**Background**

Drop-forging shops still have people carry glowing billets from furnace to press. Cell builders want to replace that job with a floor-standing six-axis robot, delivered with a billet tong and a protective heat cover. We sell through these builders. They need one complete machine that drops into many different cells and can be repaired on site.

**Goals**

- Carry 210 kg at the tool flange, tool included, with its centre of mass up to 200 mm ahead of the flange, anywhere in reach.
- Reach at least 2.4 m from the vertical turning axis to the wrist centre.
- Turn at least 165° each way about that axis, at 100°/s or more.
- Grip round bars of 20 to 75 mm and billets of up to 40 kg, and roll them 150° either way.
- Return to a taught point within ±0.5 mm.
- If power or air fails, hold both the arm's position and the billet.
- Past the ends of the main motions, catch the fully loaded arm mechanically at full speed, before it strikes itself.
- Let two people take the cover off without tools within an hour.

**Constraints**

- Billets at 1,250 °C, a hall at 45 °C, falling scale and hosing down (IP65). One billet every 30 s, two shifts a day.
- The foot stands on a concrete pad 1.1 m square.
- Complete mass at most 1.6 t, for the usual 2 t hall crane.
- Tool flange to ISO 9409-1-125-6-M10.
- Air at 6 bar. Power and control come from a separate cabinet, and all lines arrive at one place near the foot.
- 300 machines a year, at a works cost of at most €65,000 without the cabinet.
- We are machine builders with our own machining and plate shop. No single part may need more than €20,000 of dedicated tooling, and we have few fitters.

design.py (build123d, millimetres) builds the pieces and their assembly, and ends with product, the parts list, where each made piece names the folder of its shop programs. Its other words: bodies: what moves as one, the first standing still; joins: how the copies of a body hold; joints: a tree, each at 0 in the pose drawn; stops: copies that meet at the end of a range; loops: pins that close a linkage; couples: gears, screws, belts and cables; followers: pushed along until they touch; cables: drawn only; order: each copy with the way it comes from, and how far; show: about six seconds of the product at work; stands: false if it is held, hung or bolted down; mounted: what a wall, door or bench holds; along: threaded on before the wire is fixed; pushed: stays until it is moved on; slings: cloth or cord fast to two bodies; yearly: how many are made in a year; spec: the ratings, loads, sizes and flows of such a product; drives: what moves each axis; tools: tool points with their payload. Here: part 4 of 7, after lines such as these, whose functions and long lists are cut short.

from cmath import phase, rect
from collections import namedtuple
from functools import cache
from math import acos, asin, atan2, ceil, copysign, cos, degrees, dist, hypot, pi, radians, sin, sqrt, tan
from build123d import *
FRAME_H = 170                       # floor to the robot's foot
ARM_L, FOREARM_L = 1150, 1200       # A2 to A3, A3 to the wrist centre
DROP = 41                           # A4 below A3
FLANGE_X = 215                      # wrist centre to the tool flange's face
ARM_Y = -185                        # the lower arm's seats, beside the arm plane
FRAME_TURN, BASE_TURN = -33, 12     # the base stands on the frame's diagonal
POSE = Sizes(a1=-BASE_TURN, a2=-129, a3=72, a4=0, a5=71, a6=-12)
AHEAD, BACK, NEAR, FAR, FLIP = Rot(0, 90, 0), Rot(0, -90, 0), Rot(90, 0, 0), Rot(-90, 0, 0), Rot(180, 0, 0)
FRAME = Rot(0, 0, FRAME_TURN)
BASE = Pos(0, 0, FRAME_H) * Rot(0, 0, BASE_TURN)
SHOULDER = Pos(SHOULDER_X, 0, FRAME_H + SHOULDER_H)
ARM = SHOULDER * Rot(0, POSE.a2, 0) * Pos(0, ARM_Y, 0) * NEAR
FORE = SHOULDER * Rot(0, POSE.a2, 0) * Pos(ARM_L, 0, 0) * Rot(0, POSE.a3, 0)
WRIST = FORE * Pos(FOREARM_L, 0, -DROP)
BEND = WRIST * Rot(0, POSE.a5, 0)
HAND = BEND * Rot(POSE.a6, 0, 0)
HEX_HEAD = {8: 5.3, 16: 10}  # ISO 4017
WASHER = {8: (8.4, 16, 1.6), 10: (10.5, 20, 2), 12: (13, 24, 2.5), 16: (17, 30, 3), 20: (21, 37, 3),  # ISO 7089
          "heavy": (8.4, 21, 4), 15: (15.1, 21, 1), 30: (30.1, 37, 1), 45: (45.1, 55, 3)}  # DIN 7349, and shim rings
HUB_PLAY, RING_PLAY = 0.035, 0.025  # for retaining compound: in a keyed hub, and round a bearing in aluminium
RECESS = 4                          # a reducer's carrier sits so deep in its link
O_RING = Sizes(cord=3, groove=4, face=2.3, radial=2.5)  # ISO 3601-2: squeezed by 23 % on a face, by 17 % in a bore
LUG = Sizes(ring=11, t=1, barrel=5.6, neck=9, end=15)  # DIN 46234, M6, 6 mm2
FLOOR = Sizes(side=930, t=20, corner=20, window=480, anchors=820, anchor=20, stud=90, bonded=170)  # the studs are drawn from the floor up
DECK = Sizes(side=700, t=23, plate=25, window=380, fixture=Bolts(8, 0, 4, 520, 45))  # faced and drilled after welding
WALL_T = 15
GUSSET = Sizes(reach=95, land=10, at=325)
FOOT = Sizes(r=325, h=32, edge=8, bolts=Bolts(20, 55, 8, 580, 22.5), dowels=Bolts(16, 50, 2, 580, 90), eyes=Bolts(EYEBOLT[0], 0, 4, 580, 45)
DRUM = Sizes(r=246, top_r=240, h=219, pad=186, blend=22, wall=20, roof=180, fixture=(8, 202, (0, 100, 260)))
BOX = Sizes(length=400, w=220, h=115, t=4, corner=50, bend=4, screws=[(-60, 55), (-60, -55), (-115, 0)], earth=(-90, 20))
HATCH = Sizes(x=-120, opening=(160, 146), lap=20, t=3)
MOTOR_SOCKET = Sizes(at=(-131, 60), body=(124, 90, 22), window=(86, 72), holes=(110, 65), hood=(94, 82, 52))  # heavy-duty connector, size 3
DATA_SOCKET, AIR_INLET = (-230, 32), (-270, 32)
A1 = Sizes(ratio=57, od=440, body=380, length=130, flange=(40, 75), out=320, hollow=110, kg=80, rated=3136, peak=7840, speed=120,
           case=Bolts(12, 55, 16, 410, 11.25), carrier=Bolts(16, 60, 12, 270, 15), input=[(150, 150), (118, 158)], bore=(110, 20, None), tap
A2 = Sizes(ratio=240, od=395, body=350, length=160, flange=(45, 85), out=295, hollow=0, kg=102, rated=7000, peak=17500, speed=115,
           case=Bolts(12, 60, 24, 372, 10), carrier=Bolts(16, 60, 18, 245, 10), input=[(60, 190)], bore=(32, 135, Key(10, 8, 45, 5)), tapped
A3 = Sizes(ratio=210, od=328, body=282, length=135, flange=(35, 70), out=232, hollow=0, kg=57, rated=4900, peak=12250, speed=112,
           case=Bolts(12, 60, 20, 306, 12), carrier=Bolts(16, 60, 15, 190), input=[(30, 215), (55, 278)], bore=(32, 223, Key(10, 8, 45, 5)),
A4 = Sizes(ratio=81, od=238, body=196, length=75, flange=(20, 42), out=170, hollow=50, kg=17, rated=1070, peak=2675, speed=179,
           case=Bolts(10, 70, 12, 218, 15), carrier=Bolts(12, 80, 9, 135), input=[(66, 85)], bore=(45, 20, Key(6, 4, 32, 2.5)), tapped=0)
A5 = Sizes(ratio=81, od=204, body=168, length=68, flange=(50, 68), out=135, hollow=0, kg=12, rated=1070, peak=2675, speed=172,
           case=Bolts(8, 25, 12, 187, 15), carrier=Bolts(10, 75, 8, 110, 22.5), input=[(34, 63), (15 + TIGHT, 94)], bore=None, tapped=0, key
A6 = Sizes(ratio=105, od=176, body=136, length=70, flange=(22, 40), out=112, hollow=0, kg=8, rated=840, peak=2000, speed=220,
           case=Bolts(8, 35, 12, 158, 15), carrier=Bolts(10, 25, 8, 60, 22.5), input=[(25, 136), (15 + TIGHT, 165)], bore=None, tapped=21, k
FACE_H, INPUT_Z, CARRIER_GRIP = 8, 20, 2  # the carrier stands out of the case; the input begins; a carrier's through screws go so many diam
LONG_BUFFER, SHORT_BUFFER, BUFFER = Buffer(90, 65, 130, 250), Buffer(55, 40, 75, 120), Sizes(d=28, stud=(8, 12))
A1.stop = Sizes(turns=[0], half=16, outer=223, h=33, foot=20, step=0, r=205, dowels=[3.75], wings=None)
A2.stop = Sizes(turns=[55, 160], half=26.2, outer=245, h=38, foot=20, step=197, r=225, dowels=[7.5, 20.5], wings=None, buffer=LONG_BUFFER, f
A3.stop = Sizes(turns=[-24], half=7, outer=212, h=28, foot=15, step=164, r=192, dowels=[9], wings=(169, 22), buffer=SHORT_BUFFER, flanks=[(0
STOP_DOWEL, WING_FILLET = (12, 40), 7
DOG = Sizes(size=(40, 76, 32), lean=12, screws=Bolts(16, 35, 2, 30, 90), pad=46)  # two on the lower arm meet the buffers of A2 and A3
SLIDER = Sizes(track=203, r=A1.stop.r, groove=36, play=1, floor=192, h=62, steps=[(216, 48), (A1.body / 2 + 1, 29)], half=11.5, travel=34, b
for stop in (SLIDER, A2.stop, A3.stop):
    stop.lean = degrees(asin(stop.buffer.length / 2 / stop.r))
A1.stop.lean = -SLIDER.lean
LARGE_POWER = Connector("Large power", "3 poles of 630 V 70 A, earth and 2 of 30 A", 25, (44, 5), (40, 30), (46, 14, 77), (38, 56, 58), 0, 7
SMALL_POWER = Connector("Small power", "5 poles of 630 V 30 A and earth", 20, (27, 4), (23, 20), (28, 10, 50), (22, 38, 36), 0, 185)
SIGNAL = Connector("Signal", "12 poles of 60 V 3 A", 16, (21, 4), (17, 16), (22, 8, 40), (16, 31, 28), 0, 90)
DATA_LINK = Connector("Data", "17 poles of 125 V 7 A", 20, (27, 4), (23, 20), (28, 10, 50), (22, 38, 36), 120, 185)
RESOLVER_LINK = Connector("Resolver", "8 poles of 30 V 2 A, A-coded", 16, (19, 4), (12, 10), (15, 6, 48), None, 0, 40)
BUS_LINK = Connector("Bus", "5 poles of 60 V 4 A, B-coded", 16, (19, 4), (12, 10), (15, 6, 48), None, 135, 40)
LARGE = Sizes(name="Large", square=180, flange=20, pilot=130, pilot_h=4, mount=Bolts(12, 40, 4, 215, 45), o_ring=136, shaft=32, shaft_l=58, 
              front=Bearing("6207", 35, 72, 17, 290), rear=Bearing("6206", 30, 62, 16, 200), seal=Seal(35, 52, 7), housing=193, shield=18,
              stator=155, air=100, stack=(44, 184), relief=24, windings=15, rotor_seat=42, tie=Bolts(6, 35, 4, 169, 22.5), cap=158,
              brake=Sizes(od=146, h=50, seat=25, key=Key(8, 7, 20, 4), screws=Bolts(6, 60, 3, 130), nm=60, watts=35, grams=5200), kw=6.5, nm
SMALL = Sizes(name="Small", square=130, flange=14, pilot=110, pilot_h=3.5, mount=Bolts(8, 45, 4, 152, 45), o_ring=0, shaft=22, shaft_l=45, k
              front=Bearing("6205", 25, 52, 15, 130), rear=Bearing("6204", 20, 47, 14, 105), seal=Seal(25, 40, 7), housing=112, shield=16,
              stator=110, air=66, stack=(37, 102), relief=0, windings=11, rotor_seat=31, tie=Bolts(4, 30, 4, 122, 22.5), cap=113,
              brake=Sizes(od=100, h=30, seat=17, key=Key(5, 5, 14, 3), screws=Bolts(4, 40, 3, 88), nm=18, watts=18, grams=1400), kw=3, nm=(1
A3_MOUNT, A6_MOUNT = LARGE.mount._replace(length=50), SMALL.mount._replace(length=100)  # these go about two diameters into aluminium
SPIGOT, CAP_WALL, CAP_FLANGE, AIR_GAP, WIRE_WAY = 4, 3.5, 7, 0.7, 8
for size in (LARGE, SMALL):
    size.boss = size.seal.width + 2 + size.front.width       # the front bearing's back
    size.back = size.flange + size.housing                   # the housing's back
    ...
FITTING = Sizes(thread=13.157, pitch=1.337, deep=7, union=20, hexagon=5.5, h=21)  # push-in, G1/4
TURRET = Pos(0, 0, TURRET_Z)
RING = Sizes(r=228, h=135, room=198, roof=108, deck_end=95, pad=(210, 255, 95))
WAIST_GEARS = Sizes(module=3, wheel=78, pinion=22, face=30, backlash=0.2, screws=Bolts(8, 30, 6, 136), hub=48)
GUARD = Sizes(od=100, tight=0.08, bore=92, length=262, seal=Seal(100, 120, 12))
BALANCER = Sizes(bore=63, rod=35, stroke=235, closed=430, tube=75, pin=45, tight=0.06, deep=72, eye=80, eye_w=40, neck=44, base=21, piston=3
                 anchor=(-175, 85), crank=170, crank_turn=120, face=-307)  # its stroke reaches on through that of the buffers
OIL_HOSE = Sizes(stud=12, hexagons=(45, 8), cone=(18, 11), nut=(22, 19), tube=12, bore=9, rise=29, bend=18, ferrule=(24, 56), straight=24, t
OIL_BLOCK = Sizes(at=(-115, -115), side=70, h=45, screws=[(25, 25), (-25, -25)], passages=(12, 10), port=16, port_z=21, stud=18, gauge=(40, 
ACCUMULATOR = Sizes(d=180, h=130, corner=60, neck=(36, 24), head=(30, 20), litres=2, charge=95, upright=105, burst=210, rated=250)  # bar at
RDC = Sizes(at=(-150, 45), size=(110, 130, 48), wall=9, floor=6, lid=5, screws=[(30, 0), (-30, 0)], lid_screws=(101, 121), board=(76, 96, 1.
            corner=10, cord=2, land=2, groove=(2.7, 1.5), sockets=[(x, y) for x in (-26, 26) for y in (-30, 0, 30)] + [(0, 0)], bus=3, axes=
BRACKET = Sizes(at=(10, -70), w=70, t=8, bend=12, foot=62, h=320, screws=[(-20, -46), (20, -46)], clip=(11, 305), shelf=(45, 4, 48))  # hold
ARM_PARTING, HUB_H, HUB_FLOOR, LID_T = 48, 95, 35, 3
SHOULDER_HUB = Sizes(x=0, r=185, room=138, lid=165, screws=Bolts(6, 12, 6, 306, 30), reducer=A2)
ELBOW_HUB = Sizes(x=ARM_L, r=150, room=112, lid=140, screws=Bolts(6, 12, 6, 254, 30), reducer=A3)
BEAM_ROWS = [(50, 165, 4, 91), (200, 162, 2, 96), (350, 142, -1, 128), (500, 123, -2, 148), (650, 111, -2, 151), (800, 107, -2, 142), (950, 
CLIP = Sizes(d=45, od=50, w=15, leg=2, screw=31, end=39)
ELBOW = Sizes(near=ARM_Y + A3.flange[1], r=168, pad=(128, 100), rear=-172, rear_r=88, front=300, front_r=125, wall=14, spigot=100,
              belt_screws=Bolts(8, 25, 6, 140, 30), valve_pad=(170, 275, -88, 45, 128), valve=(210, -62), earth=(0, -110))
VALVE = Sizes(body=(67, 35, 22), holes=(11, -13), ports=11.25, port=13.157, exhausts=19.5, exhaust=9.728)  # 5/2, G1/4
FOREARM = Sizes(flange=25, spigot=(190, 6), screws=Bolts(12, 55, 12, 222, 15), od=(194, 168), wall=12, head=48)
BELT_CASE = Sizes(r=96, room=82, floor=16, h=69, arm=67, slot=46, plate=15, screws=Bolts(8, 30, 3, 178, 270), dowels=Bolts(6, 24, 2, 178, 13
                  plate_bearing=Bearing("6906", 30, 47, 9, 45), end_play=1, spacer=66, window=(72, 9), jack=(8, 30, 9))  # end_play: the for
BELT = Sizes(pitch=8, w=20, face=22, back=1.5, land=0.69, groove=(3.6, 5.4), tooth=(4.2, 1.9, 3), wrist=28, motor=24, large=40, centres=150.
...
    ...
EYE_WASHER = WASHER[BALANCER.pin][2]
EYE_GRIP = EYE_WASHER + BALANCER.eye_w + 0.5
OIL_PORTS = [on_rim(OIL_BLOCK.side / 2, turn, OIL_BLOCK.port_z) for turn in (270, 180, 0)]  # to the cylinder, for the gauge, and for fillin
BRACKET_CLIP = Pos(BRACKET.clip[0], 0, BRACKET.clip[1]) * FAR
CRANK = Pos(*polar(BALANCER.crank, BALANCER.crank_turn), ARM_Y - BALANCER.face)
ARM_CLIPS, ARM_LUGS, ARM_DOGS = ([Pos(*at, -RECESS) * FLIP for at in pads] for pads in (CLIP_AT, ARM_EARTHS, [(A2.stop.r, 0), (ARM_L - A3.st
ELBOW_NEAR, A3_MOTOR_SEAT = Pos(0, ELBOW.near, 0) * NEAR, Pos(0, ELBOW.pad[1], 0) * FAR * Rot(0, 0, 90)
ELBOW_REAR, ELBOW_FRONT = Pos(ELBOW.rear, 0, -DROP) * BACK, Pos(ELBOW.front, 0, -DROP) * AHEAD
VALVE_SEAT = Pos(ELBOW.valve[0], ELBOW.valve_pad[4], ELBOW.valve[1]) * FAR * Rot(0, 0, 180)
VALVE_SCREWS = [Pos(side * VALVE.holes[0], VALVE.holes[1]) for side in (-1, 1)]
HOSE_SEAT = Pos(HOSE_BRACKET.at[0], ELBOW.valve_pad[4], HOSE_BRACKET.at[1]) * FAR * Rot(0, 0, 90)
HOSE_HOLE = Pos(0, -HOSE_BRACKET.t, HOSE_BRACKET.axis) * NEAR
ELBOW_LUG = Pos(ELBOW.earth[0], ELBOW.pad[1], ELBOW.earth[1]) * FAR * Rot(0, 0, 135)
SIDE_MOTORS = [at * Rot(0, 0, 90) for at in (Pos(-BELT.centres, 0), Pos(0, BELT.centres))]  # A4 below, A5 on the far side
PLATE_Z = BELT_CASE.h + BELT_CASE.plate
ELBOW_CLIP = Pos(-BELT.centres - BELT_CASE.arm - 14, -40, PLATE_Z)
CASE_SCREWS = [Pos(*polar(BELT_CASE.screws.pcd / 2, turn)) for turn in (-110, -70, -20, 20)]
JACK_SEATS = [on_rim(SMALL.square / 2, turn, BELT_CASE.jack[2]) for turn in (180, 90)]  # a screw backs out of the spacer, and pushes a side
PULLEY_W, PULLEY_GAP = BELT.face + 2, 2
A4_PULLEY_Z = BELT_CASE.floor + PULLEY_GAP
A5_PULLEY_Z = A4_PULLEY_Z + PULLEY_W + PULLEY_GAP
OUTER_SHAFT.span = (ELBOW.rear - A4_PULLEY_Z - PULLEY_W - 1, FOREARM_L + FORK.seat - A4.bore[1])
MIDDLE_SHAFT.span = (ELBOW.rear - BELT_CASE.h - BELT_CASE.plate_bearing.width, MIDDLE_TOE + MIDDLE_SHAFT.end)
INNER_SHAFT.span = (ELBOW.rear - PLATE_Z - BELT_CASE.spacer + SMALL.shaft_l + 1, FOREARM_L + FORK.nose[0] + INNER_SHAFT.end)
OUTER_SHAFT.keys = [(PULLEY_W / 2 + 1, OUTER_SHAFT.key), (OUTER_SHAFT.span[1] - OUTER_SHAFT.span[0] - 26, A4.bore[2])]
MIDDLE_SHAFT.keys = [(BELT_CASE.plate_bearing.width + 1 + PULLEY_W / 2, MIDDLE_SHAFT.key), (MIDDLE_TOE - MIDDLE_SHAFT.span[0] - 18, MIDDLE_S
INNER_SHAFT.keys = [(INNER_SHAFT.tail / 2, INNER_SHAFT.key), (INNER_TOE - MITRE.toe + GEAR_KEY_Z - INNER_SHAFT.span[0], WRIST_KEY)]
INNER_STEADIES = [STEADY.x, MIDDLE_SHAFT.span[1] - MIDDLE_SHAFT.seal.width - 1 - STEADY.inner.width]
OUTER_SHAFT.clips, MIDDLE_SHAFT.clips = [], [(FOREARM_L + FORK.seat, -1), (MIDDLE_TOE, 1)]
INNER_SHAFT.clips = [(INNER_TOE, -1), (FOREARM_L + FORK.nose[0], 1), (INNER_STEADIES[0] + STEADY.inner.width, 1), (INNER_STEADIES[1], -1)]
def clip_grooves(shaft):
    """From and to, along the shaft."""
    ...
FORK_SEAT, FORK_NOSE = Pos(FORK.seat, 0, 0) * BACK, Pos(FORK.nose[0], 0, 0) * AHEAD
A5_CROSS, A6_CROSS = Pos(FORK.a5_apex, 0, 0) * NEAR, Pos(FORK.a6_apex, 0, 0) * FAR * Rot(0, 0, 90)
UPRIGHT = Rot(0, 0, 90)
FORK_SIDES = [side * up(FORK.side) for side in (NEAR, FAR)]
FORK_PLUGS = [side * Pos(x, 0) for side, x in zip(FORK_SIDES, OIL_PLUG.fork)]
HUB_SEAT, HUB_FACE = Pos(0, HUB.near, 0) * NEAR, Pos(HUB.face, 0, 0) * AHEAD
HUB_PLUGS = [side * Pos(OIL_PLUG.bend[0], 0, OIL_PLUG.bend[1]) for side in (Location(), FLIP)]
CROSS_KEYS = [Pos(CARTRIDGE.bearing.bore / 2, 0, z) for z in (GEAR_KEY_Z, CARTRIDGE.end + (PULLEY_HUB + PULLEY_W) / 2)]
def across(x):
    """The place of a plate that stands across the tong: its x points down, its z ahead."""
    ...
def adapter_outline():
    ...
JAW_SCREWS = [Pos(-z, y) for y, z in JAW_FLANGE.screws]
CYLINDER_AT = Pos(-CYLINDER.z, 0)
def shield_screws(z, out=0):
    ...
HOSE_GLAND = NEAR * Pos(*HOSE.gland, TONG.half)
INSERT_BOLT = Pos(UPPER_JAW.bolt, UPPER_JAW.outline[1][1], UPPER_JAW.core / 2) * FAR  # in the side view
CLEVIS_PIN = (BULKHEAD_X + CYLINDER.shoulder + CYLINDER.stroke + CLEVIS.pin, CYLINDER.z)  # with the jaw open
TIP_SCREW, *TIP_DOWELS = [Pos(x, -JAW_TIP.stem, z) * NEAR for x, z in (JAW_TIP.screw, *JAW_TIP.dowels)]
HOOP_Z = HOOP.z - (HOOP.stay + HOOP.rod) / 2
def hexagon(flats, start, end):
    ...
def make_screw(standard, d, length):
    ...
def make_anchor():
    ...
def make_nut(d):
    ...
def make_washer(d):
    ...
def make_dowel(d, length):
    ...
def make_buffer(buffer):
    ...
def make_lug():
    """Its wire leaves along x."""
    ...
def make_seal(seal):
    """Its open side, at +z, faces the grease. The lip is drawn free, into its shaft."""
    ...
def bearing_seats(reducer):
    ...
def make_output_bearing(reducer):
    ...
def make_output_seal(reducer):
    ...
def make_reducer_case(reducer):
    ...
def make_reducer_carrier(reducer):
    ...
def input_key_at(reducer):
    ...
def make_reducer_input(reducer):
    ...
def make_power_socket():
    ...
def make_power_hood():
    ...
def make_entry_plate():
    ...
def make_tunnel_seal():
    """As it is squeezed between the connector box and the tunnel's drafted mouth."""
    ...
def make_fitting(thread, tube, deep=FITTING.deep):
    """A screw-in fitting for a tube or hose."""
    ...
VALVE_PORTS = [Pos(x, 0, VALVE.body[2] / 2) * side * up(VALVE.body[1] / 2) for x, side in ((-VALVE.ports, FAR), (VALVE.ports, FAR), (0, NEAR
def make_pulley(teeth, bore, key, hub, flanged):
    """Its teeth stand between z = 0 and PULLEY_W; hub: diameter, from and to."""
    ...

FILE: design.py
def make_coupling():
    """In the A6 motor's place, it reaches from its shaft's shoulder to the inner shaft."""
    start, step = -BELT_CASE.spacer - 2, -SMALL.shaft_l - 0.5
    with BuildPart() as coupling:
        add(turned(start, [(38, -1)], [(INNER_SHAFT.od, step), (SMALL.shaft + HUB_PLAY, -1)]))
        cut(hub_keyway(INNER_SHAFT.od, INNER_SHAFT.key, start, step))
        cut(hub_keyway(SMALL.shaft, SMALL.key, step, 0))
    return coupling.part


# ---------------------------------------------------------------- bought: cylinders and accumulator
BARREL_END = BALANCER.closed - BALANCER.neck - 12
BALANCER_PORTS = [Pos(x, 0) * side * up(BALANCER.tube / 2 + 10) for x, side in ((BARREL_END - BALANCER.gland, FAR), (BALANCER.neck + BALANCER.base + 4, Location()))]  # rod side and vent


def eye(x, way):
    with BuildPart() as end:
        with BuildSketch(Plane.XZ):
            with Locations((x, 0)):
                Circle(BALANCER.eye / 2)
                Rectangle(BALANCER.neck, 0.8 * BALANCER.eye, align=(Align.MIN if way > 0 else Align.MAX, Align.CENTER))
                Circle(BALANCER.pin / 2 + 0.03, mode=Mode.SUBTRACT)
        extrude(amount=BALANCER.eye_w / 2, both=True)
    return end.part


def make_balancer_barrel():
    with BuildPart() as barrel:
        join(turned(BALANCER.neck, [(BALANCER.tube, BARREL_END)], lead=2), AHEAD)
        join(turned(-20, [(BALANCER.port + 8, 0)], lead=0), *BALANCER_PORTS)
        cut(turned(BALANCER.neck + BALANCER.base, [(BALANCER.bore, BARREL_END - BALANCER.gland), (BALANCER.rod + 0.1, BARREL_END)], lead=0), AHEAD)
        cut(turned(-24, [(OIL_BLOCK.passages[1], -OIL_HOSE.stud - 2), (BALANCER.port, 0)], lead=0), *BALANCER_PORTS)
        add(eye(0, 1))
    return barrel.part


def make_balancer_rod():
    tail = BALANCER.neck + BALANCER.base
    with BuildPart() as rod:
        join(turned(tail, [(BALANCER.bore - 0.1, tail + BALANCER.piston), (BALANCER.rod, BALANCER.closed - BALANCER.neck)], lead=0), AHEAD)
        add(eye(BALANCER.closed, -1))
    return rod.part


GAS_PORT = on_rim(ACCUMULATOR.head[0] / 2, 270, ACCUMULATOR.neck[1] + ACCUMULATOR.h + ACCUMULATOR.head[1] / 2)


def make_accumulator():
    (flats, neck), r = ACCUMULATOR.neck, ACCUMULATOR.d / 2
    top = neck + ACCUMULATOR.h
    with BuildPart() as accumulator:
        add(revolved([(0, neck), (r, neck, ACCUMULATOR.corner), (r, top, ACCUMULATOR.corner), (0, top)]))
        add(hexagon(flats, 0, neck))
        add(turned(-12, [(OIL_BLOCK.stud, 1)], [(OIL_BLOCK.passages[0], 1)]))
        add(hexagon(ACCUMULATOR.head[0], top, top + ACCUMULATOR.head[1]))  # the gas valve
        cut(hole(FITTING.thread, 9), GAS_PORT)
    return accumulator.part


# In the tong's cylinder z runs ahead from its front face, and x points down
CYLINDER_PORTS = [UPRIGHT * Pos(-CYLINDER.side / 2, -CYLINDER.ports[1], z) * BACK for z in (-CYLINDER.ports[0], CYLINDER.ports[0] - CYLINDER.length)]  # on its near side
SWITCHES = [UPRIGHT * Pos(-CYLINDER.side / 2, y, z) for y, z in ((62, -50), (42, -50 - CYLINDER.stroke))]  # open and shut
PISTON_FRONT, PISTON_W, ROD_THREAD = -36, 28, 30


def make_tong_cylinder():
    rear = PISTON_FRONT - PISTON_W - CYLINDER.stroke
    with BuildPart() as cylinder:
        with BuildSketch():
            RectangleRounded(CYLINDER.side, CYLINDER.side, 16)
        extrude(amount=-CYLINDER.length)
        cut(turned(rear, [(CYLINDER.bore, PISTON_FRONT), (CYLINDER.rod + 0.1, 0)], lead=0))
        cut(hole(CYLINDER.screw, 2 * CYLINDER.screw), *four(CYLINDER.bolts, CYLINDER.bolts))
        cut(hole(CYLINDER.port, 9), *CYLINDER_PORTS)
    return cylinder.part


def make_tong_piston():
    """Drawn run out."""
    end = CYLINDER.shoulder + CYLINDER.stroke
    with BuildPart() as piston:
        add(turned(PISTON_FRONT - PISTON_W, [(CYLINDER.bore - 0.1, PISTON_FRONT), (CYLINDER.rod, end)]))
        cut(hole(CLEVIS.screw, ROD_THREAD), up(end))
    return piston.part


@cache
def make_switch():
    with BuildPart() as switch:
        Box(5, 6, 28, align=(Align.MAX, Align.CENTER, Align.CENTER))
    return switch.part


# ---------------------------------------------------------------- heat suit
# A place in the side view is a complex number, x + z j. A place on the cloth is its row and its angle from the front seam.
def eased(values, at):
    """A curve through evenly spaced values that doesn't overshoot them, read at a fractional index."""
    k = min(int(at), len(values) - 2)
    t, (a, b) = at - k, values[k:k + 2]
    before, after = a - values[k - 1] if k else b - a, values[k + 2] - b if k + 2 < len(values) else b - a
    p, q = (2 * s * (b - a) / (s + b - a) if s * (b - a) > 0 else 0 for s in (before, after))
    return (1 + 2 * t) * (1 - t) ** 2 * a + t * (1 - t) ** 2 * p + t * t * (3 - 2 * t) * b + t * t * (t - 1) * q


@cache
def suit_row(at, side):
    """Front seam, back seam, depth and fullness at a fractional row."""
    x0, z0, x1, z1, near, far, full = (eased(column, at) for column in SUIT_COLUMNS)
    return complex(x0, z0), complex(x1, z1), near if side < 0 else far, full


def taut(at, angle, side):
    """A point of the cloth without its folds, and the outward direction there."""
    return on_row(*suit_row(at, side), angle, side)


def on_row(front, back, depth, full, angle, side):
    u, v = (c / (abs(cos(angle)) ** full + abs(sin(angle)) ** full) ** (1 / full) for c in (cos(angle), abs(sin(angle))))
    half = (front - back) / 2
    p, out = back + half * (1 + u), copysign(abs(u) ** (full - 1), u) / half.conjugate()
    return Vector(p.real, side * depth * v, p.imag), Vector(out.real, side * v ** (full - 1) / depth, out.imag).normalized()


def on_cloth(p, section, side):
    """Row and angle of a place in the side view, if it lies on the section."""
    low, high = section.first, section.last
    across = lambda at: (2 * p - (row := suit_row(at, side))[0] - row[1]) / (row[0] - row[1])
    if across(low).imag < 0 or across(high).imag > 0:
        return None
    while high - low > 0.002:
        low, high = ((low + high) / 2, high) if across((low + high) / 2).imag > 0 else (low, (low + high) / 2)
    u, full = across(low).real, suit_row(low, side)[3]
    return (low, atan2((1 - abs(u) ** full) ** (1 / full), u)) if abs(u) < 1 else None


def pleats(x0, z0, x1, z1, height, reach):
    """The folds of an elastic gather: the elastic's own furrow, and the pleats that run out from it to both sides."""
    a, b = complex(x0, z0), complex(x1, z1)
    yield x0, z0, (x0 + x1) / 2, (z0 + z1) / 2, x1, z1, -height / 2, ELASTIC
    count = 2 * round(abs(b - a) / PLEAT)
    for k in range(count):
        root, way = a + (b - a) * (k + 0.5) / count, (b - a) / abs(b - a) * (1j * (-1) ** k + 0.2 * sin(2 * k))
        start, middle, tip = (root + way * (ELASTIC + n * reach * (1 + 0.3 * cos(5 * k))) for n in range(3))
        yield start.real, start.imag, middle.real, middle.imag, tip.real, tip.imag, height, PLEAT / 5


def crest(fold, t):
    """A place on a fold's crest, the way that it runs there, and its height."""
    a, b, c = (complex(*fold[k:k + 2]) for k in (0, 2, 4))
    return (a * (1 - t) * (1 - 2 * t) + 4 * b * t * (1 - t) + c * t * (2 * t - 1), a * (4 * t - 3) + b * (4 - 8 * t) + c * (4 * t - 1),
            fold[6] * max(1 - ((t - 0.5) / 0.6) ** 2, 0))


def lift(p, fold):
    """How far one fold lifts the cloth at a place."""
    t, width = 0.5, FLANK * fold[7]
    for _ in range(4):
        on, way, height = crest(fold, t)
        step = (p - on) / way
        t += step.real
        if not -0.5 < t < 1.5 or abs(step.imag) * abs(way) > 2 * width + abs(way) / 2:
            return 0
    return height * max(1 - abs(p - on) / width, 0) ** 2


def turns(cell):
    return cell, cell[1:] + cell[:1], cell[2:] + cell[:2]


def triangles(points):
    """Delaunay's triangles over the points of the flat panel, made as plump as they can be where these lie in space."""
    def circle(a, b, c):
        w = (c - a) / (b - a)
        centre = a + (b - a) * (w - abs(w) ** 2) / (2j * w.imag)
        return centre, abs(centre - a) - 1e-7
    frame = (-1e6 - 1e6j, 1e6 - 1e6j, 1e6j)
    cells = {frame: circle(*frame)}
    for p in points:
        opened = [cell for cell, (centre, r) in cells.items() if abs(p - centre) < r]
        sides = {(a, b) for cell in opened for a, b, _ in turns(cell)}
        for cell in opened:
            del cells[cell]
        cells.update({(a, b, p): circle(a, b, p) for a, b in sides if (b, a) not in sides})
    third = {(a, b): c for cell in cells if not set(cell) & set(frame) for a, b, c in turns(cell)}
    sides = list(third)
    for a, b in sides:
        c, d = third.get((a, b)), third.get((b, a))
        if None not in (c, d) and (c, d) not in third and sum((points[a] - points[p]).get_angle(points[b] - points[p]) for p in (c, d)) > 181:
            del third[a, b], third[b, a]
            third.update({(u, v): w for cell in ((a, d, c), (d, b, c)) for u, v, w in turns(cell)})
            sides += [(a, d), (d, b), (b, c), (c, a)]
    return [(a, b, c) for (a, b), c in third.items() if (a.real, a.imag) == min((p.real, p.imag) for p in (a, b, c))]


@cache
def cloth(section, side):
    """A panel as the foil creases: its points outside and inside, its triangles and its rim."""
    first, last = section.first, section.last
    folds = FOLDS + [fold for gather in GATHERS for fold in pleats(*gather)] + [HOSE_SLIT[side]]
    girth = lambda at: pi / 2 * (abs((row := suit_row(at, side))[0] - row[1]) / 2 + row[2])
    seams = [sum(abs(suit_row(k + 1, side)[n] - suit_row(k, side)[n]) for k in range(first, last)) for n in (0, 1)]
    wide = (girth(first) + girth(last)) / 2
    flat = lambda at, angle: complex(wide * angle / pi, ((at - first) / (last - first) - 0.5) * (seams[0] + (seams[1] - seams[0]) * angle / pi))
    steps = lambda a, b, length, cell=CELL: [a + (b - a) * k / ceil(length / cell) for k in range(ceil(length / cell))]
    rim = ([(first, a) for a in steps(0, pi, girth(first))] + [(at, pi) for at in steps(first, last, seams[1])]
           + [(last, a) for a in steps(pi, 0, girth(last))] + [(at, 0) for at in steps(last, first, seams[0])])
    places = {tuple(taut(*place, side)[0]): place for place in rim}

    def offer(place, room):
        if place:
            p, (at, angle) = tuple(taut(*place, side)[0]), place
            if min(dist(p, q) for q in places) > room and min(dist(p, taut(*edge, side)[0]) for edge in ((first, angle), (last, angle), (at, 0), (at, pi))) > CELL / 4:
                places[p] = place
    for off, room in FOLD_LINES[:None if side < 0 else -2]:
        for fold in folds:
            for on, way, _ in (crest(fold, t) for t in steps(-0.1, 1.1, abs(crest(fold, 0.5)[1]) * 1.2) + [1.1]):
                offer(on_cloth(on + 1j * off * fold[7] * way / abs(way), section, side), room * fold[7])
    for angle in steps(0, pi, wide):
        for at in steps(first, last, max(seams)):
            offer((at, angle), 0.9 * CELL)
    places, rim = {flat(*place): place for place in places.values()}, [flat(*place) for place in rim]
    plain = {key: taut(*place, side) for key, place in places.items()}
    cells = triangles({key: p for key, (p, _) in plain.items()})
    outside = {key: p + out * sum(lift(complex(p.X, p.Z), fold) for fold in folds) for key, (p, out) in plain.items()}
    leans = {key: [] for key in places}
    for cell in cells:
        for a, b, c in turns(cell):
            u, v = outside[b] - outside[a], outside[c] - outside[a]
            leans[a].append(u.cross(v).normalized() * (side * u.get_angle(v) / 360))
    normals = {key: sum(lean, Vector()) for key, lean in leans.items()}
    inside = {key: p - normals[key] * (CLOTH / normals[key].length ** 1.5) for key, p in outside.items()}
    inside |= {key: outside[key] - plain[key][1] * (CLOTH / max(normals[key].normalized().dot(plain[key][1]), 0.4)) for key in rim}
    if section is SHOULDER_HOOD:  # its tail is tucked into the skirt, and cut to a point
        hem, slope = [key for key in rim if places[key][0] == first], tan(radians(-POSE.a2 - POSE.a3))
        tip = min(hem, key=lambda key: abs(plain[key][0].X - TAIL_X))
        for skin, tuck in ((outside, TUCK), (inside, TUCK + CLOTH)):
            for key in hem:
                p = plain[key][0] - plain[key][1] * tuck
                x = p.X - (plain[tip][0] - plain[tip][1] * TUCK).X
                skin[key, 1], skin[key, 2] = p - Vector(0, 0, TUCK - (tuck - TUCK) / 2), Vector(p.X, p.Y, TAIL_Z + max(x * slope, -x / slope))
        bands = [hem, *([(key, n) for key in hem] for n in (1, 2))]
        cells += [cell for a, b in zip(bands, bands[1:]) for k in range(len(hem) - 1) for cell in ((a[k], b[k], b[k + 1]), (a[k], b[k + 1], a[k + 1]))]
        rim = [hem[0], bands[1][0], *bands[2], bands[1][-1], *rim[len(hem) - 1:]]
    local = Plane(section.frame).to_local_coords
    return *({key: local(p) for key, p in skin.items()} for skin in (outside, inside)), cells, rim


def facets(outside, inside, cells, rim):
    for cell in cells:
        yield from ([outside[key] for key in cell], [inside[key] for key in reversed(cell)])
    for a, b in zip(rim, rim[1:] + rim[:1]):
        yield from ((outside[a], inside[a], inside[b]), (outside[a], inside[b], outside[b]))


def suit_panel(section, side):
    """One half of a section of the suit: side -1 is the near one, +1 the far one."""
    return Solid(Shell([Face(Wire.make_polygon(corners)) for corners in facets(*cloth(section, side))]))


def row_frame(row):
    """On the middle of a row: x toward its front seam, z up the suit."""
    front, back = suit_row(row, 1)[:2]
    middle, ahead = (front + back) / 2, front - back
    return Location(Plane((middle.real, 0, middle.imag), x_dir=(ahead.real, 0, ahead.imag), z_dir=(-ahead.imag, 0, ahead.real)))


def leaf_levels(bellows):
    first = -LEAF if bellows.way > 0 else -LEAF_PITCH * (bellows.leaves - 1)
    return [first + k * LEAF_PITCH for k in range(bellows.leaves)]


def inner_fold(bellows, side, z, grow):
    back, front, near, far, corner = bellows.bore
    deep = near if side < 0 else far
    y, r = side * (deep + grow), min(corner, deep - 10) + grow
    return outline([(back - grow, 0), (back - grow, y, r), (front + grow, y, r), (front + grow, 0)], plane=Plane.XY.offset(z))


def outer_fold(bellows, side, z, grow):
    """It follows the suit's section at its own height."""
    local = Plane(row_frame(bellows.row)).to_local_coords
    at = min((bellows.row + bellows.way * k / 100 for k in range(150)), key=lambda at: abs(local(taut(at, 0, side)[0]).Z - z))
    points = [local(p + out * (grow - bellows.inset)) for p, out in (taut(at, k * pi / FOLD_POINTS, side) for k in range(FOLD_POINTS + 1))]
    edge = Edge.make_spline([(p.X, p.Y if 0 < k < FOLD_POINTS else 0, z) for k, p in enumerate(points)], [(0, side, 0), (0, -side, 0)])
    return Face(Wire([edge, Edge.make_line(edge @ 1, edge @ 0)]))


def end_leaves(bellows, side):
    """For each end: the inner face of its leaf, the way out of the pack, and the corners at which it is sewn to the inside of a panel."""
    levels, ends = leaf_levels(bellows), []
    for section, z, out in zip(bellows.sections, (levels[0] + LEAF, levels[-1]), (-1, 1)):
        _, inside, cells, _ = cloth(section, side)
        skin, level = {key: Plane(row_frame(bellows.row).inverse() * section.frame).from_local_coords(p) for key, p in inside.items()}, z + out * LEAF / 4
        crossed = [(skin[a], skin[b]) for cell in cells for a, b, _ in turns(cell) if (skin[a].Z - level) * (skin[b].Z - level) < 0]
        points = sorted((complex(p.X, abs(p.Y)) for p in (a + (b - a) * ((level - a.Z) / (b.Z - a.Z)) for a, b in crossed)), key=phase)
        between = [p for before, p in zip(points, points[1:]) if abs(p - before) > 2 and p.imag > 2]
        ends.append((z, out, [(points[0].real, 0), *[(p.real, side * p.imag) for p in between], (points[-1].real, 0)]))
    return ends


def pleated(bellows, side, grow):
    """The room inside a bellows, grown by so much all round."""
    levels, high = leaf_levels(bellows), LEAF_PITCH - LEAF + 2 * grow
    with BuildPart() as block:
        extrude(inner_fold(bellows, side, levels[0], grow), levels[-1] + LEAF - levels[0], dir=(0, 0, 1))
        extrude([up(-high / 2) * outer_fold(bellows, side, z + (LEAF_PITCH + LEAF) / 2, grow) for z in levels[1:-1:2]], high, dir=(0, 0, 1))
    return block.part


def make_bellows(bellows, side):
    """One half, shut: side -1 is the near one, +1 the far one."""
    with BuildPart() as half:
        add(pleated(bellows, side, LEAF))
        for z, out, corners in end_leaves(bellows, side):
            extrude(outline(corners, plane=Plane.XY.offset(z)), LEAF, dir=(0, 0, out))
        add(pleated(bellows, side, 0), mode=Mode.SUBTRACT)
    return half.part


def tie_cord(place, loop, *panels):
    """A cord round a link, with a tail to the nearest point of each panel or bellows that it is sewn to."""
    round_about, band = [loop @ (k / 72) for k in range(72)], Face(loop.offset_2d(CORD), [loop])
    with BuildPart() as cord:
        extrude(band, CORD / 2, dir=(0, 0, 1), both=True)
        for section, side in panels:
            if section is WRIST_BELLOWS:
                sewn = [Vector(0, side * section.bore[2])]
            else:
                panel = Plane(place.inverse() * section.frame)
                sewn = [panel.from_local_coords(p) for p in cloth(section, side)[1].values() if abs(p.Y) > CELL / 2]
            root, end = min(((a, b) for a in round_about for b in sewn), key=lambda pair: dist(*pair))
            root += root.normalized() * (CORD / 2 + 0.4)
            length = (end - root).length
            join(revolved([(0, 0), (CORD / 2 - 0.2, 0), (CORD / 2 - 0.2, length - 3), (0.5, length + 0.1), (0, length + 0.1)]), Location(Plane(root, z_dir=end - root)))
    return cord.part


def hull(points):
    """The convex outline round points, which are complex numbers."""
    def half(ordered):
        chain = []
        for p in ordered:
            while len(chain) > 1 and ((p - chain[-2]) / (chain[-1] - chain[-2])).imag < 0.004:
                chain.pop()
            chain.append(p)
        return chain[:-1]
    points = sorted({complex(round(p.real, 2), round(p.imag, 2)) for p in points}, key=lambda p: (p.real, p.imag))
    return half(points) + half(points[::-1])


def make_strap():
    """It is drawn tight round the forearm sleeve, with its buckle on the near side. z runs along the forearm."""
    edges, crossed = (STRAP.x - STRAP.w / 2, STRAP.x + STRAP.w / 2), []
    for outside, _, cells, _ in (cloth(FOREARM_SLEEVE, side) for side in (-1, 1)):
        crossed += [p for p in outside.values() if edges[0] < p.X < edges[1]]
        sides = [(outside[a], outside[b]) for cell in cells for a, b, _ in turns(cell)]
        crossed += [a + (b - a) * ((x - a.X) / (b.X - a.X)) for a, b in sides for x in edges if (a.X - x) * (b.X - x) < 0]
    inner = hull([complex(-p.Z - DROP, p.Y) for p in crossed])
    nearest = min(inner, key=lambda p: p.imag)
    with BuildPart() as strap:
        with BuildSketch():
            Polygon(*[((q := p + STRAP.t * p / abs(p)).real, q.imag) for p in inner], align=None)
            Polygon(*[(p.real, p.imag) for p in inner], align=None, mode=Mode.SUBTRACT)
        extrude(amount=STRAP.w / 2, both=True)
        with Locations((nearest.real, nearest.imag - STRAP.t / 2)):
            Box(*STRAP.buckle, align=(Align.CENTER, Align.MAX, Align.CENTER))
    return strap.part


def on_hoop(x, side):
    return TURRET * Pos(x, side * HOOP.y, HOOP_Z) * AHEAD


def arm_section():
    x, half, low, high = BEAM_ROWS[4]
    return ARM * Pos(x, 0, ARM_PARTING) * Location(Plane.YZ), oval(Plane.XY, -half - 0.3, half + 0.3, low - ARM_PARTING, high - ARM_PARTING, 3)


TIES = {  # place, the outline that it goes round, and the panels
    **{f"{side} {end} hem cord": (on_hoop(x, k), Wire.make_circle(HOOP.rod / 2), (SKIRT, k)) for side, k in (("Near", -1), ("Far", 1)) for end, x in (("front", 380), ("rear", 5))},
    "Arm cord": (*arm_section(), (ARM_SLEEVE, -1)),
    "Elbow cord": (FORE * ELBOW_FRONT * up(FOREARM.flange / 2), Wire.make_circle(ELBOW.front_r), (ELBOW_HOOD, -1)),
    "Wrist cord": (row_frame(WRIST_BELLOWS.row) * up(leaf_levels(WRIST_BELLOWS)[NECK_CORD_LEAF] + CORD / 2), RectangleRounded(2 * FORK.waist, 2 * (FORK.side + COVER.h), 10).wire(),
                   (WRIST_BELLOWS, -1), (WRIST_BELLOWS, 1)),
    "Tong cord": (HAND * across(FLANGE_X + ADAPTER_H / 2), adapter_outline().wire(), (WRIST_HOOD, -1), (WRIST_HOOD, 1))}


# ---------------------------------------------------------------- places
SIDES = [FRAME * Rot(0, 0, turn) for turn in range(0, 360, 90)]
WALLS = [side * Pos(-DECK.side / 2, WALL_T - DECK.side / 2, FLOOR.t) * NEAR for side in SIDES]
GUSSETS = [side * Pos(DECK.side / 2, y + WALL_T / 2, FLOOR.t) * NEAR for side in SIDES for y in (-GUSSET.at, GUSSET.at)]
ANCHORS = four(FLOOR.anchors, FLOOR.anchors, FRAME * up(FLOOR.t))
POWER_INLET, DATA_INLET, AIR_SUPPLY = (BOX_AT * BOX_SIDE * Pos(*at) for at in (MOTOR_SOCKET.at, DATA_SOCKET, AIR_INLET))

A1.case_at, A1.carrier_at = TURRET * up(-A1.flange[1]), BASE * up(DRUM.h - RECESS)
A2.case_at, A2.carrier_at = SHOULDER * Pos(0, ARM_Y, 0) * FAR, ARM * FLIP
A3.case_at, A3.carrier_at = FORE * Pos(0, ARM_Y, 0) * FAR, ARM * Pos(ARM_L, 0, 0) * FLIP
A4.case_at = A4.carrier_at = WRIST * FORK_SEAT
A5.case_at, A5.carrier_at = WRIST * HUB_SEAT, BEND * HUB_SEAT
A6.case_at, A6.carrier_at = (link * Pos(FLANGE_X - TOOL_FLANGE.h, 0, 0) * BACK for link in (BEND, HAND))
BELT_PHASE = POSE.a5 % (360 / BELT.wrist)  # the bend's cross shaft is turned back so far, into its belt's teeth
A6_GEAR = BEND * AHEAD * Rot(0, 0, BELT_PHASE)
for reducer, turn in ((A1, 0), (A2, 180), (A3, 90), (A4, 0), (A5, 0), (A6, 180 - BELT_PHASE)):
    reducer.input_at = reducer.case_at * Rot(0, 0, turn)

BELT_CASE_AT = FORE * ELBOW_REAR
PLATE_TOP = BELT_CASE_AT * up(PLATE_Z)
LARGE.at = [TURRET * A1_MOTOR_SEAT, TURRET * CHEEK_FAR * Rot(0, 0, 180), FORE * A3_MOTOR_SEAT]
SMALL.at = [PLATE_TOP * SIDE_MOTORS[0], PLATE_TOP * SIDE_MOTORS[1], PLATE_TOP * up(BELT_CASE.spacer) * Rot(0, 0, -90)]
MOTORS = [(size, at) for size in (LARGE, SMALL) for at in size.at]
SMALL_SHIELDS = [SMALL.at[0] * UPRIGHT, *SMALL.at[1:]]  # each with its slots along its belt
RESOLVERS = [at * up(size.roof + 1) for size, at in MOTORS]

RDC_AT, OIL_BLOCK_AT, BRACKET_AT = (TURRET * at for at in (RDC_SEAT, OIL_BLOCK_SEAT, BRACKET_SEAT))
POSTS = four(*RDC.posts, RDC_AT * up(RDC.floor))
LID_SOCKETS = [RDC_AT * Pos(*at, RDC.size[2] + RDC.lid) for at in RDC.sockets]
SOCKETS = {**{size.power: [socket_places(size, at)[0] for at in size.at] for size in (LARGE, SMALL)}, SIGNAL: [socket_places(*motor)[1] for motor in MOTORS],
           DATA_LINK: [DATA_INLET], RESOLVER_LINK: [LID_SOCKETS[k] for k in RDC.axes], BUS_LINK: [LID_SOCKETS[RDC.bus]]}
PLUG_TURNS = {LARGE_POWER: (-90, 0, 90), SMALL_POWER: (90, 90, 90), SIGNAL: (180, -90, -90, -90, -90, 90), DATA_LINK: (180,)}
PLUGS = {kind: [at * Rot(0, 0, PLUG_TURNS[kind][k] if kind.outlet else 0) for k, at in enumerate(places)] for kind, places in SOCKETS.items()}
SHELF_AT = TURRET * up(RING.h + BRACKET.shelf[0])
ENTRY_PLATES = [BOX_AT * BOX_ENTRY, SHELF_AT * Rot(0, 0, BASE_TURN + 90)]
STOP_BLOCKS = {reducer: [reducer.case_at * at for at in stop_seats(reducer)] for reducer in (A1, A2, A3)}
SLIDER_AT = BASE * Rot(0, 0, 180) * up(SLIDER.floor)

BUFFERS = {A1: [SLIDER_AT * flank(SLIDER, side) for side in (-1, 1)], **{reducer: [STOP_BLOCKS[reducer][k] * flank(reducer.stop, side) for k, side in reducer.stop.flanks] for reducer in (A2, A3)}}
STOP_DOGS = [ARM * at * Rot(0, 0, turn) for at, turn in zip(ARM_DOGS, (0, 180))]
BALANCER_PINS = [TURRET * ANCHOR, ARM * CRANK]
EYES = [(pin * up((EYE_WASHER + EYE_GRIP) / 2)).position for pin in BALANCER_PINS]
BARREL = Location(Plane(EYES[0], x_dir=EYES[1] - EYES[0], z_dir=(EYES[1] - EYES[0]).cross(Vector(0, 1, 0))))
RUN_OUT = (EYES[1] - EYES[0]).length - BALANCER.closed
OIL_FITTINGS = [OIL_BLOCK_AT * OIL_PORTS[0], BARREL * BALANCER_PORTS[0]]
HOSE_ENDS = [at * up(long + OIL_HOSE.cone[1]) * Rot(0, 0, turn) for at, long, turn in zip(OIL_FITTINGS, OIL_HOSE.hexagons, (90 + OIL_HOSE.turns[0], -OIL_HOSE.turns[1]))]
OIL_PLUGS = [*(TURRET * at for at in TURRET_PLUGS), *(WRIST * at for at in FORK_PLUGS), *(BEND * at for at in HUB_PLUGS), BASE * BASE_DRAIN]
CLIPS = [*(ARM * at * Rot(0, 0, 90) for at in ARM_CLIPS), BELT_CASE_AT * ELBOW_CLIP, BRACKET_AT * BRACKET_CLIP]
LUGS = [BOX_AT * Pos(*BOX.earth, BOX.t) * Rot(0, 0, 180), *(TURRET * at for at in TURRET_LUGS), ARM * ARM_LUGS[0] * Rot(0, 0, 180), ARM * ARM_LUGS[1], FORE * ELBOW_LUG]
ON_FACE = up(O_RING.face - O_RING.cord / 2)  # an O-ring in a face's groove

for shaft, turn in ((OUTER_SHAFT, 180), (MIDDLE_SHAFT, 180), (INNER_SHAFT, -90)):
    shaft.at = FORE * Pos(shaft.span[0], 0, -DROP) * AHEAD * Rot(0, 0, turn)
    shaft.key_at = [shaft.at * Pos(shaft.od / 2, 0, z) for z, _ in shaft.keys]
    shaft.clip_at = [shaft.at * up(start + 0.05) for start, _ in clip_grooves(shaft)]
SHAFT_AXIS = FORE * up(-DROP) * AHEAD
CARTRIDGES = [WRIST * A5_CROSS, WRIST * A6_CROSS, BEND * FAR]
CROSS_SHAFTS = CARTRIDGES[:2] + [CARTRIDGES[2] * Rot(0, 0, -BELT_PHASE)]
CROSS_BEARINGS = [at * up(z) for at in CARTRIDGES for z in (MITRE.back, CARTRIDGE.end - CARTRIDGE.bearing.width)]
WRIST_BELT_Z = CARTRIDGE.end + PULLEY_HUB
WRIST_PULLEYS = [at * up(WRIST_BELT_Z) for at in (*CROSS_SHAFTS, WRIST * NEAR)]
IDLER_ARMS = [WRIST * side * Pos(*IDLER.pivot) * Rot(0, 0, IDLER.turn) for side in FORK_SIDES]
IDLERS, IDLER_AT = [arm * Pos(IDLER.arm, 0, IDLER.t) for arm in IDLER_ARMS], complex(*IDLER.pivot) + rect(IDLER.arm, radians(IDLER.turn))
MIDDLE_GEAR, INNER_GEAR = WRIST * Pos(FORK.a5_apex, 0, 0) * BACK, WRIST * Pos(FORK.a6_apex, 0, 0) * AHEAD * Rot(0, 0, -90)
WRIST_KEYS = [shaft * at for shaft in CROSS_SHAFTS for at in CROSS_KEYS] + [A5.input_at * input_key_at(A5), A6.input_at * input_key_at(A6), INNER_SHAFT.key_at[1]]
SHIMS = [at * up(z) for at in CARTRIDGES for z in (MITRE.back - SHIM_T, CARTRIDGE.end)] + [INNER_GEAR * up(MITRE.back - SHIM_T)]
SHAFT_PULLEYS = [BELT_CASE_AT * up(z) for z in (A4_PULLEY_Z, A5_PULLEY_Z)]
MOTOR_PULLEYS = [pulley * motor for pulley, motor in zip(SHAFT_PULLEYS, SIDE_MOTORS)]
BEARINGS = {  # name: size and places
    **{f"{size.name} {end} bearing": (bearing, [at * up(z) for at in size.at]) for size in (LARGE, SMALL)
       for end, bearing, z in (("front", size.front, size.boss - size.front.width), ("rear", size.rear, size.floating))},
    "Belt case bearing": (BELT_CASE.bearing, [BELT_CASE_AT * up(BELT_CASE.floor - BELT_CASE.bearing.width)]),
    "Plate bearing": (BELT_CASE.plate_bearing, [BELT_CASE_AT * up(BELT_CASE.h)]),
    "Fork bearing": (FORK.rear_bearing, [WRIST * FORK_SEAT * FLIP]),
    "Nose bearing": (FORK.nose_bearing, [WRIST * FORK_NOSE * up(-FORK.nose_bearing.width)]),
    "Inner steady": (STEADY.inner, [SHAFT_AXIS * up(x) for x in INNER_STEADIES]),
    "Middle steady": (STEADY.middle, [SHAFT_AXIS * up(STEADY.x)]),
    "Support bearing": (FORK.support, [WRIST * FORK_SIDES[1] * up(-3 - FORK.support.width)]),
    "Cross bearing": (CARTRIDGE.bearing, CROSS_BEARINGS)}

TOOL = HAND * across(FLANGE_X)
TONG_CYLINDER = HAND * across(BULKHEAD_X) * CYLINDER_AT
CLEVIS_AT = TONG_CYLINDER * up(CYLINDER.shoulder + CYLINDER.stroke)
HOSE_ELBOW, HOSE_FITTING = HAND * HOSE_GLAND * Rot(0, 0, HOSE.turn), FORE * HOSE_SEAT * HOSE_HOLE
AIR_FITTINGS, BANJOS = [FORE * VALVE_SEAT * at for at in VALVE_PORTS[:2]], [TONG_CYLINDER * at for at in CYLINDER_PORTS]
VALVE_INLET = FORE * VALVE_SEAT * VALVE_PORTS[2]


def beside(y):
    """The place of a plate in the tong's side view, whose far face is at y."""
    return HAND * Pos(0, y, 0) * NEAR


PINS = [beside(-JAW_GAP / 2 - CHEEKS.t) * Pos(*JAW_PIVOT) * FLIP, beside(-CLEVIS.w / 2) * Pos(*CLEVIS_PIN) * FLIP]

Screws = namedtuple("Screws", "d length places standard", defaults=("ISO4762",))


def ring_of(bolts, *places):
    return Screws(bolts.d, bolts.length, [screw for at in places for screw in bolt_circle(bolts, at)])


WASHERS = {  # hardened, 300 HV: they keep the heads under 230 MPa on the aluminium
    "Forearm": (FOREARM.screws, [FORE * ELBOW_FRONT * up(FOREARM.flange)]), "A4 case": (A4.case, [A4.case_at * up(A4.flange[1] + FOREARM.head)]),
    "Small motor": (SMALL.mount, [at * up(SMALL.flange) for at in SMALL.at[:2]]),
    "Large motor": (LARGE.mount, [at * up(LARGE.flange) for at in LARGE.at[:2]]), "A3 motor": (A3_MOUNT, [LARGE.at[2] * up(LARGE.flange)])}
SPACER_WASHERS = bolt_circle(A6_MOUNT, SMALL.at[2] * up(SMALL.flange))  # heavy ones, which bridge the shield's slots
HATCH_AT = BOX_AT * Pos(HATCH.x, 0, BOX.h)
SCREWS = {  # grade 10.9, on the reducers and the stop dogs 12.9; all but the earth screws go in with a sealing thread locker
    "Foot screw": ring_of(FOOT.bolts, BASE * up(FOOT.h - 2)),
    "Box screw": Screws(8, 20, [BOX_AT * Pos(*at, BOX.t) for at in BOX.screws]),
    "Box lid screw": Screws(5, 8, [HATCH_AT * up(HATCH.t) * at for at in LID_SCREWS], "ISO7380"),
    "Frame earth screw": Screws(6, 16, [LUGS[0] * up(LUG.t)]),
    "Earth screw": Screws(6, 10, [at * up(LUG.t) for at in LUGS[1:]]),
    **{f"{name} screw": ring_of(bolts, *[at * up(WASHER[bolts.d][2]) for at in places]) for name, (bolts, places) in WASHERS.items()},
    "Socket screw": Screws(4, 8, four(*MOTOR_SOCKET.holes, POWER_INLET * up(4))),
    **{f"A{k} {name} screw": Screws(reducer.case.d, reducer.case.length + under, [reducer.case_at * at * up(under) for at in case_screws(reducer, bool(under))])
       for k, reducer in ((1, A1), (2, A2), (3, A3)) for name, under in (("case", 0), ("stop", reducer.stop.foot))},
    "Dog screw": ring_of(DOG.screws, *[ARM * at * up(DOG.size[2] - DOG.screws.d - 1) for at in ARM_DOGS]),
    "A6 case screw": ring_of(A6.case, A6.case_at * up(A6.flange[0]) * FLIP),
    "A5 case screw": ring_of(A5.case, A5.case_at * up(A5.flange[1] - A5.case.d - 1)),
    **{f"A{k} carrier screw": ring_of(reducer.carrier, reducer.carrier_at * up(2 - HUB_FLOOR) * FLIP) for k, reducer in ((1, A1), (2, A2), (3, A3))},
    **{f"A{k} carrier screw": ring_of(reducer.carrier, reducer.carrier_at * up(reducer.carrier.length - CARRIER_GRIP * reducer.carrier.d)) for k, reducer in ((4, A4), (5, A5))},
    "A6 carrier screw": ring_of(A6.carrier, TOOL * up(-A6.carrier.d - TOOL_FLANGE.pilot[1])),
    "Wheel screw": ring_of(WAIST_GEARS.screws, TURRET * up(GEAR_Z + WAIST_GEARS.face - 10)),
    **{f"{size.name} cap screw": ring_of(size.tie, *[at * up(size.seat - 3 + CAP_FLANGE) for at in size.at]) for size in (LARGE, SMALL)},
    **{f"{size.name} shield screw": Screws(*size.front_tie[:2], [screw * FLIP for at in size.at for screw in bolt_circle(size.tie, at * up(size.tie.d + 1))]) for size in (LARGE, SMALL)},
    **{f"{size.name} brake screw": ring_of(size.brake.screws, *[at * up(size.seat + size.brake.h) for at in size.at]) for size in (LARGE, SMALL)},
    "Spacer screw": Screws(*A6_MOUNT[:2], [at * up(WASHER["heavy"][2]) for at in SPACER_WASHERS]),
    "Jack screw": Screws(*BELT_CASE.jack[:2], [PLATE_TOP * at * up(BELT.centres - SMALL.square - HEX_HEAD[BELT_CASE.jack[0]]) for at in JACK_SEATS], "ISO4017"),
    "Oil block screw": Screws(8, 55, [OIL_BLOCK_AT * Pos(*at, OIL_BLOCK.h) for at in OIL_BLOCK.screws]),
    "Bracket screw": Screws(8, 20, [BRACKET_AT * Pos(*at, BRACKET.t) for at in BRACKET.screws]),
    "Resolver box screw": Screws(6, 16, [RDC_AT * Pos(*at, RDC.floor) for at in RDC.screws]),
    "Board screw": Screws(3, 6, [at * up(RDC.post + RDC.board[2]) for at in POSTS]),
    "Resolver lid screw": Screws(4, 16, four(*RDC.lid_screws, RDC_AT * up(RDC.size[2] + RDC.lid))),
    "Hub lid screw": Screws(6, 12, [at for hub in (SHOULDER_HUB, ELBOW_HUB) for at in bolt_circle(hub.screws, ARM * Pos(hub.x, 0, HUB_H + LID_T))]),
    "Clip screw": Screws(6, 10, [at * up(CLIP.leg) for at in CLIPS]),
    "Belt case screw": ring_of(ELBOW.belt_screws, BELT_CASE_AT * up(BELT_CASE.floor - 9)),
    "Motor plate screw": Screws(8, 30, [PLATE_TOP * at for at in CASE_SCREWS]),
    "Valve screw": Screws(4, 30, [FORE * VALVE_SEAT * up(VALVE.body[2]) * at for at in VALVE_SCREWS]),
    "Cartridge screw": ring_of(CARTRIDGE.screws, *[at * up(CARTRIDGE.end) for at in CARTRIDGES]),
    "Nose screw": ring_of(NOSE_PLATE.screws, WRIST * FORK_NOSE * up(NOSE_PLATE.t)),
    "Idler screw": Screws(*IDLER.screw, [at * up(IDLER.t) for at in IDLER_ARMS]),
    "Cover screw": Screws(6, 60, [WRIST * side * Pos(*at, COVER.h - 5) for side in FORK_SIDES for at in COVER.screws]),
    "Adapter screw": ring_of(TOOL_FLANGE.screws, TOOL * up(ADAPTER_H - TOOL_FLANGE.screws.d - 1)),
    "Tong screw": ring_of(ADAPTER.screws, TOOL * FLIP),
    "Cylinder screw": Screws(CYLINDER.screw, 30, four(CYLINDER.bolts, CYLINDER.bolts, TONG_CYLINDER * up(BULKHEAD_T))),
    "Clevis screw": Screws(CLEVIS.screw, 40, [CLEVIS_AT * up(CLEVIS.back)]),
    "Jaw screw": Screws(JAW_FLANGE.screw, 45, [HAND * across(TONG.front + sum(JAW_FLANGE.t) - JAW_FLANGE.screw) * at for at in JAW_SCREWS]),
    "Insert bolt": Screws(16, 90, [beside(UPPER_JAW.core / 2) * INSERT_BOLT * up(WASHER[16][2])], "ISO4017"),
    "Tip screw": Screws(10, 50, [HAND * TIP_SCREW]),
    "Hose bracket screw": Screws(6, 20, [FORE * HOSE_SEAT * Pos(*at, HOSE_BRACKET.t) for at in HOSE_BRACKET.screws]),
    "Shield screw": Screws(6, 12, [HAND * at for z in (SHIELD.screw[1], -SHIELD.screw[1]) for at in shield_screws(z, SHIELD.liner + SHIELD.t)], "ISO7380")}


def screw(name):
    d, length, _, standard = SCREWS[name]
    return make_screw(standard, d, length)


def washers(name):
    bolts, places = WASHERS[name]
    return [at * make_washer(bolts.d) for at in ring_of(bolts, *places).places]


def motor_pulley(z):
    return make_pulley(BELT.motor, SMALL.shaft, SMALL.key, (40, 0, PLATE_Z - SMALL.pilot_h - z - 1), False)


def wrist_pulley(flanged):
    """Each belt is hooked over a flanged pulley and slid sideways on to a plain one."""
    return make_pulley(BELT.wrist, INNER_SHAFT.od, WRIST_KEY, (MITRE.hub, SHIM_T - PULLEY_HUB, PULLEY_W), flanged)


if __name__ == "__main__":
    assembly = Compound(children=[
        FRAME * make_floor_plate(),  # Floor plate-1
        *[at * make_frame_wall() for at in WALLS],  # Frame wall
        *[at * make_gusset() for at in GUSSETS],  # Gusset
        FRAME * up(FRAME_H - DECK.t) * make_deck(),  # Deck-1
        *[at * up(FLOOR.stud - FLOOR.t) * make_anchor() for at in ANCHORS],  # Anchor stud
        *[at * make_washer(FLOOR.anchor) for at in ANCHORS],  # Anchor washer
        *[at * up(WASHER[FLOOR.anchor][2]) * make_nut(FLOOR.anchor) for at in ANCHORS],  # Anchor nut
        BASE * make_base(),  # Base-1
        *[at * make_dowel(*FOOT.dowels[:2]) for at in bolt_circle(FOOT.dowels, BASE * up(-DECK.t))],  # Foot dowel
        SLIDER_AT * make_stop_slider(),  # Stop slider-1
        *[at * make_stop_block(A1) for at in STOP_BLOCKS[A1]],  # A1 stop block
        *[at * make_stop_block(A2) for at in STOP_BLOCKS[A2]],  # A2 stop block
        *[at * make_stop_block(A3) for at in STOP_BLOCKS[A3]],  # A3 stop block
        *[at * make_buffer(LONG_BUFFER) for at in BUFFERS[A1] + BUFFERS[A2]],  # Buffer
        *[at * make_buffer(SHORT_BUFFER) for at in BUFFERS[A3]],  # Short buffer
        *[at * FLIP * make_dowel(*STOP_DOWEL) for reducer, blocks in STOP_BLOCKS.items() for at in stop_dowels(reducer, *blocks)],  # Stop dowel
        *[at * make_stop_dog() for at in STOP_DOGS],  # Stop dog
        BASE * up(DRUM.roof) * make_guard_tube(),  # Guard tube-1
        BOX_AT * make_box_tray(),  # Box tray-1
        BOX_AT * make_box_top(),  # Box top-1
        HATCH_AT * make_box_lid(),  # Box lid-1
        BASE * make_tunnel_seal(),  # Tunnel seal-1
        *[at * make_entry_plate() for at in ENTRY_PLATES],  # Entry plate
        *[at * make_lug() for at in LUGS],  # Earth lug
        AIR_SUPPLY * make_fitting(FITTING.thread, CABLE.air, FITTING.union),  # Air union-1
        POWER_INLET * make_power_socket(),  # Power socket-1
        POWER_INLET * up(MOTOR_SOCKET.body[2]) * make_power_hood(),  # Power hood-1
        TURRET * make_turret(),  # Turret-1
        TURRET * up(RING.h) * FLIP * make_seal(GUARD.seal),  # Waist seal-1
        TURRET * up(GEAR_Z) * make_waist_wheel(),  # Waist wheel-1
        LARGE.at[0] * up(GEAR_Z - RING.h) * make_waist_pinion(),  # Waist pinion-1
        A1.case_at * make_reducer_case(A1),  # A1 reducer case-1
        A1.carrier_at * make_reducer_carrier(A1),  # A1 reducer carrier-1
        A1.input_at * make_reducer_input(A1),  # A1 reducer input-1
        *[A1.case_at * up(z) * make_output_bearing(A1) for z in bearing_seats(A1)],  # A1 output bearing
        A1.case_at * up(FACE_H) * make_output_seal(A1),  # A1 output seal-1
        A2.case_at * make_reducer_case(A2),  # A2 reducer case-1
        A2.carrier_at * make_reducer_carrier(A2),  # A2 reducer carrier-1
        A2.input_at * make_reducer_input(A2),  # A2 reducer input-1
        *[A2.case_at * up(z) * make_output_bearing(A2) for z in bearing_seats(A2)],  # A2 output bearing
        A2.case_at * up(FACE_H) * make_output_seal(A2),  # A2 output seal-1
        A3.case_at * make_reducer_case(A3),  # A3 reducer case-1
        A3.carrier_at * make_reducer_carrier(A3),  # A3 reducer carrier-1
        A3.input_at * make_reducer_input(A3),  # A3 reducer input-1
        *[A3.case_at * up(z) * make_output_bearing(A3) for z in bearing_seats(A3)],  # A3 output bearing
        A3.case_at * up(FACE_H) * make_output_seal(A3),  # A3 output seal-1
        A4.case_at * make_reducer_case(A4),  # A4 reducer case-1
        A4.carrier_at * make_reducer_carrier(A4),  # A4 reducer carrier-1
        A4.input_at * make_reducer_input(A4),  # A4 reducer input-1
        *[A4.case_at * up(z) * make_output_bearing(A4) for z in bearing_seats(A4)],  # A4 output bearing
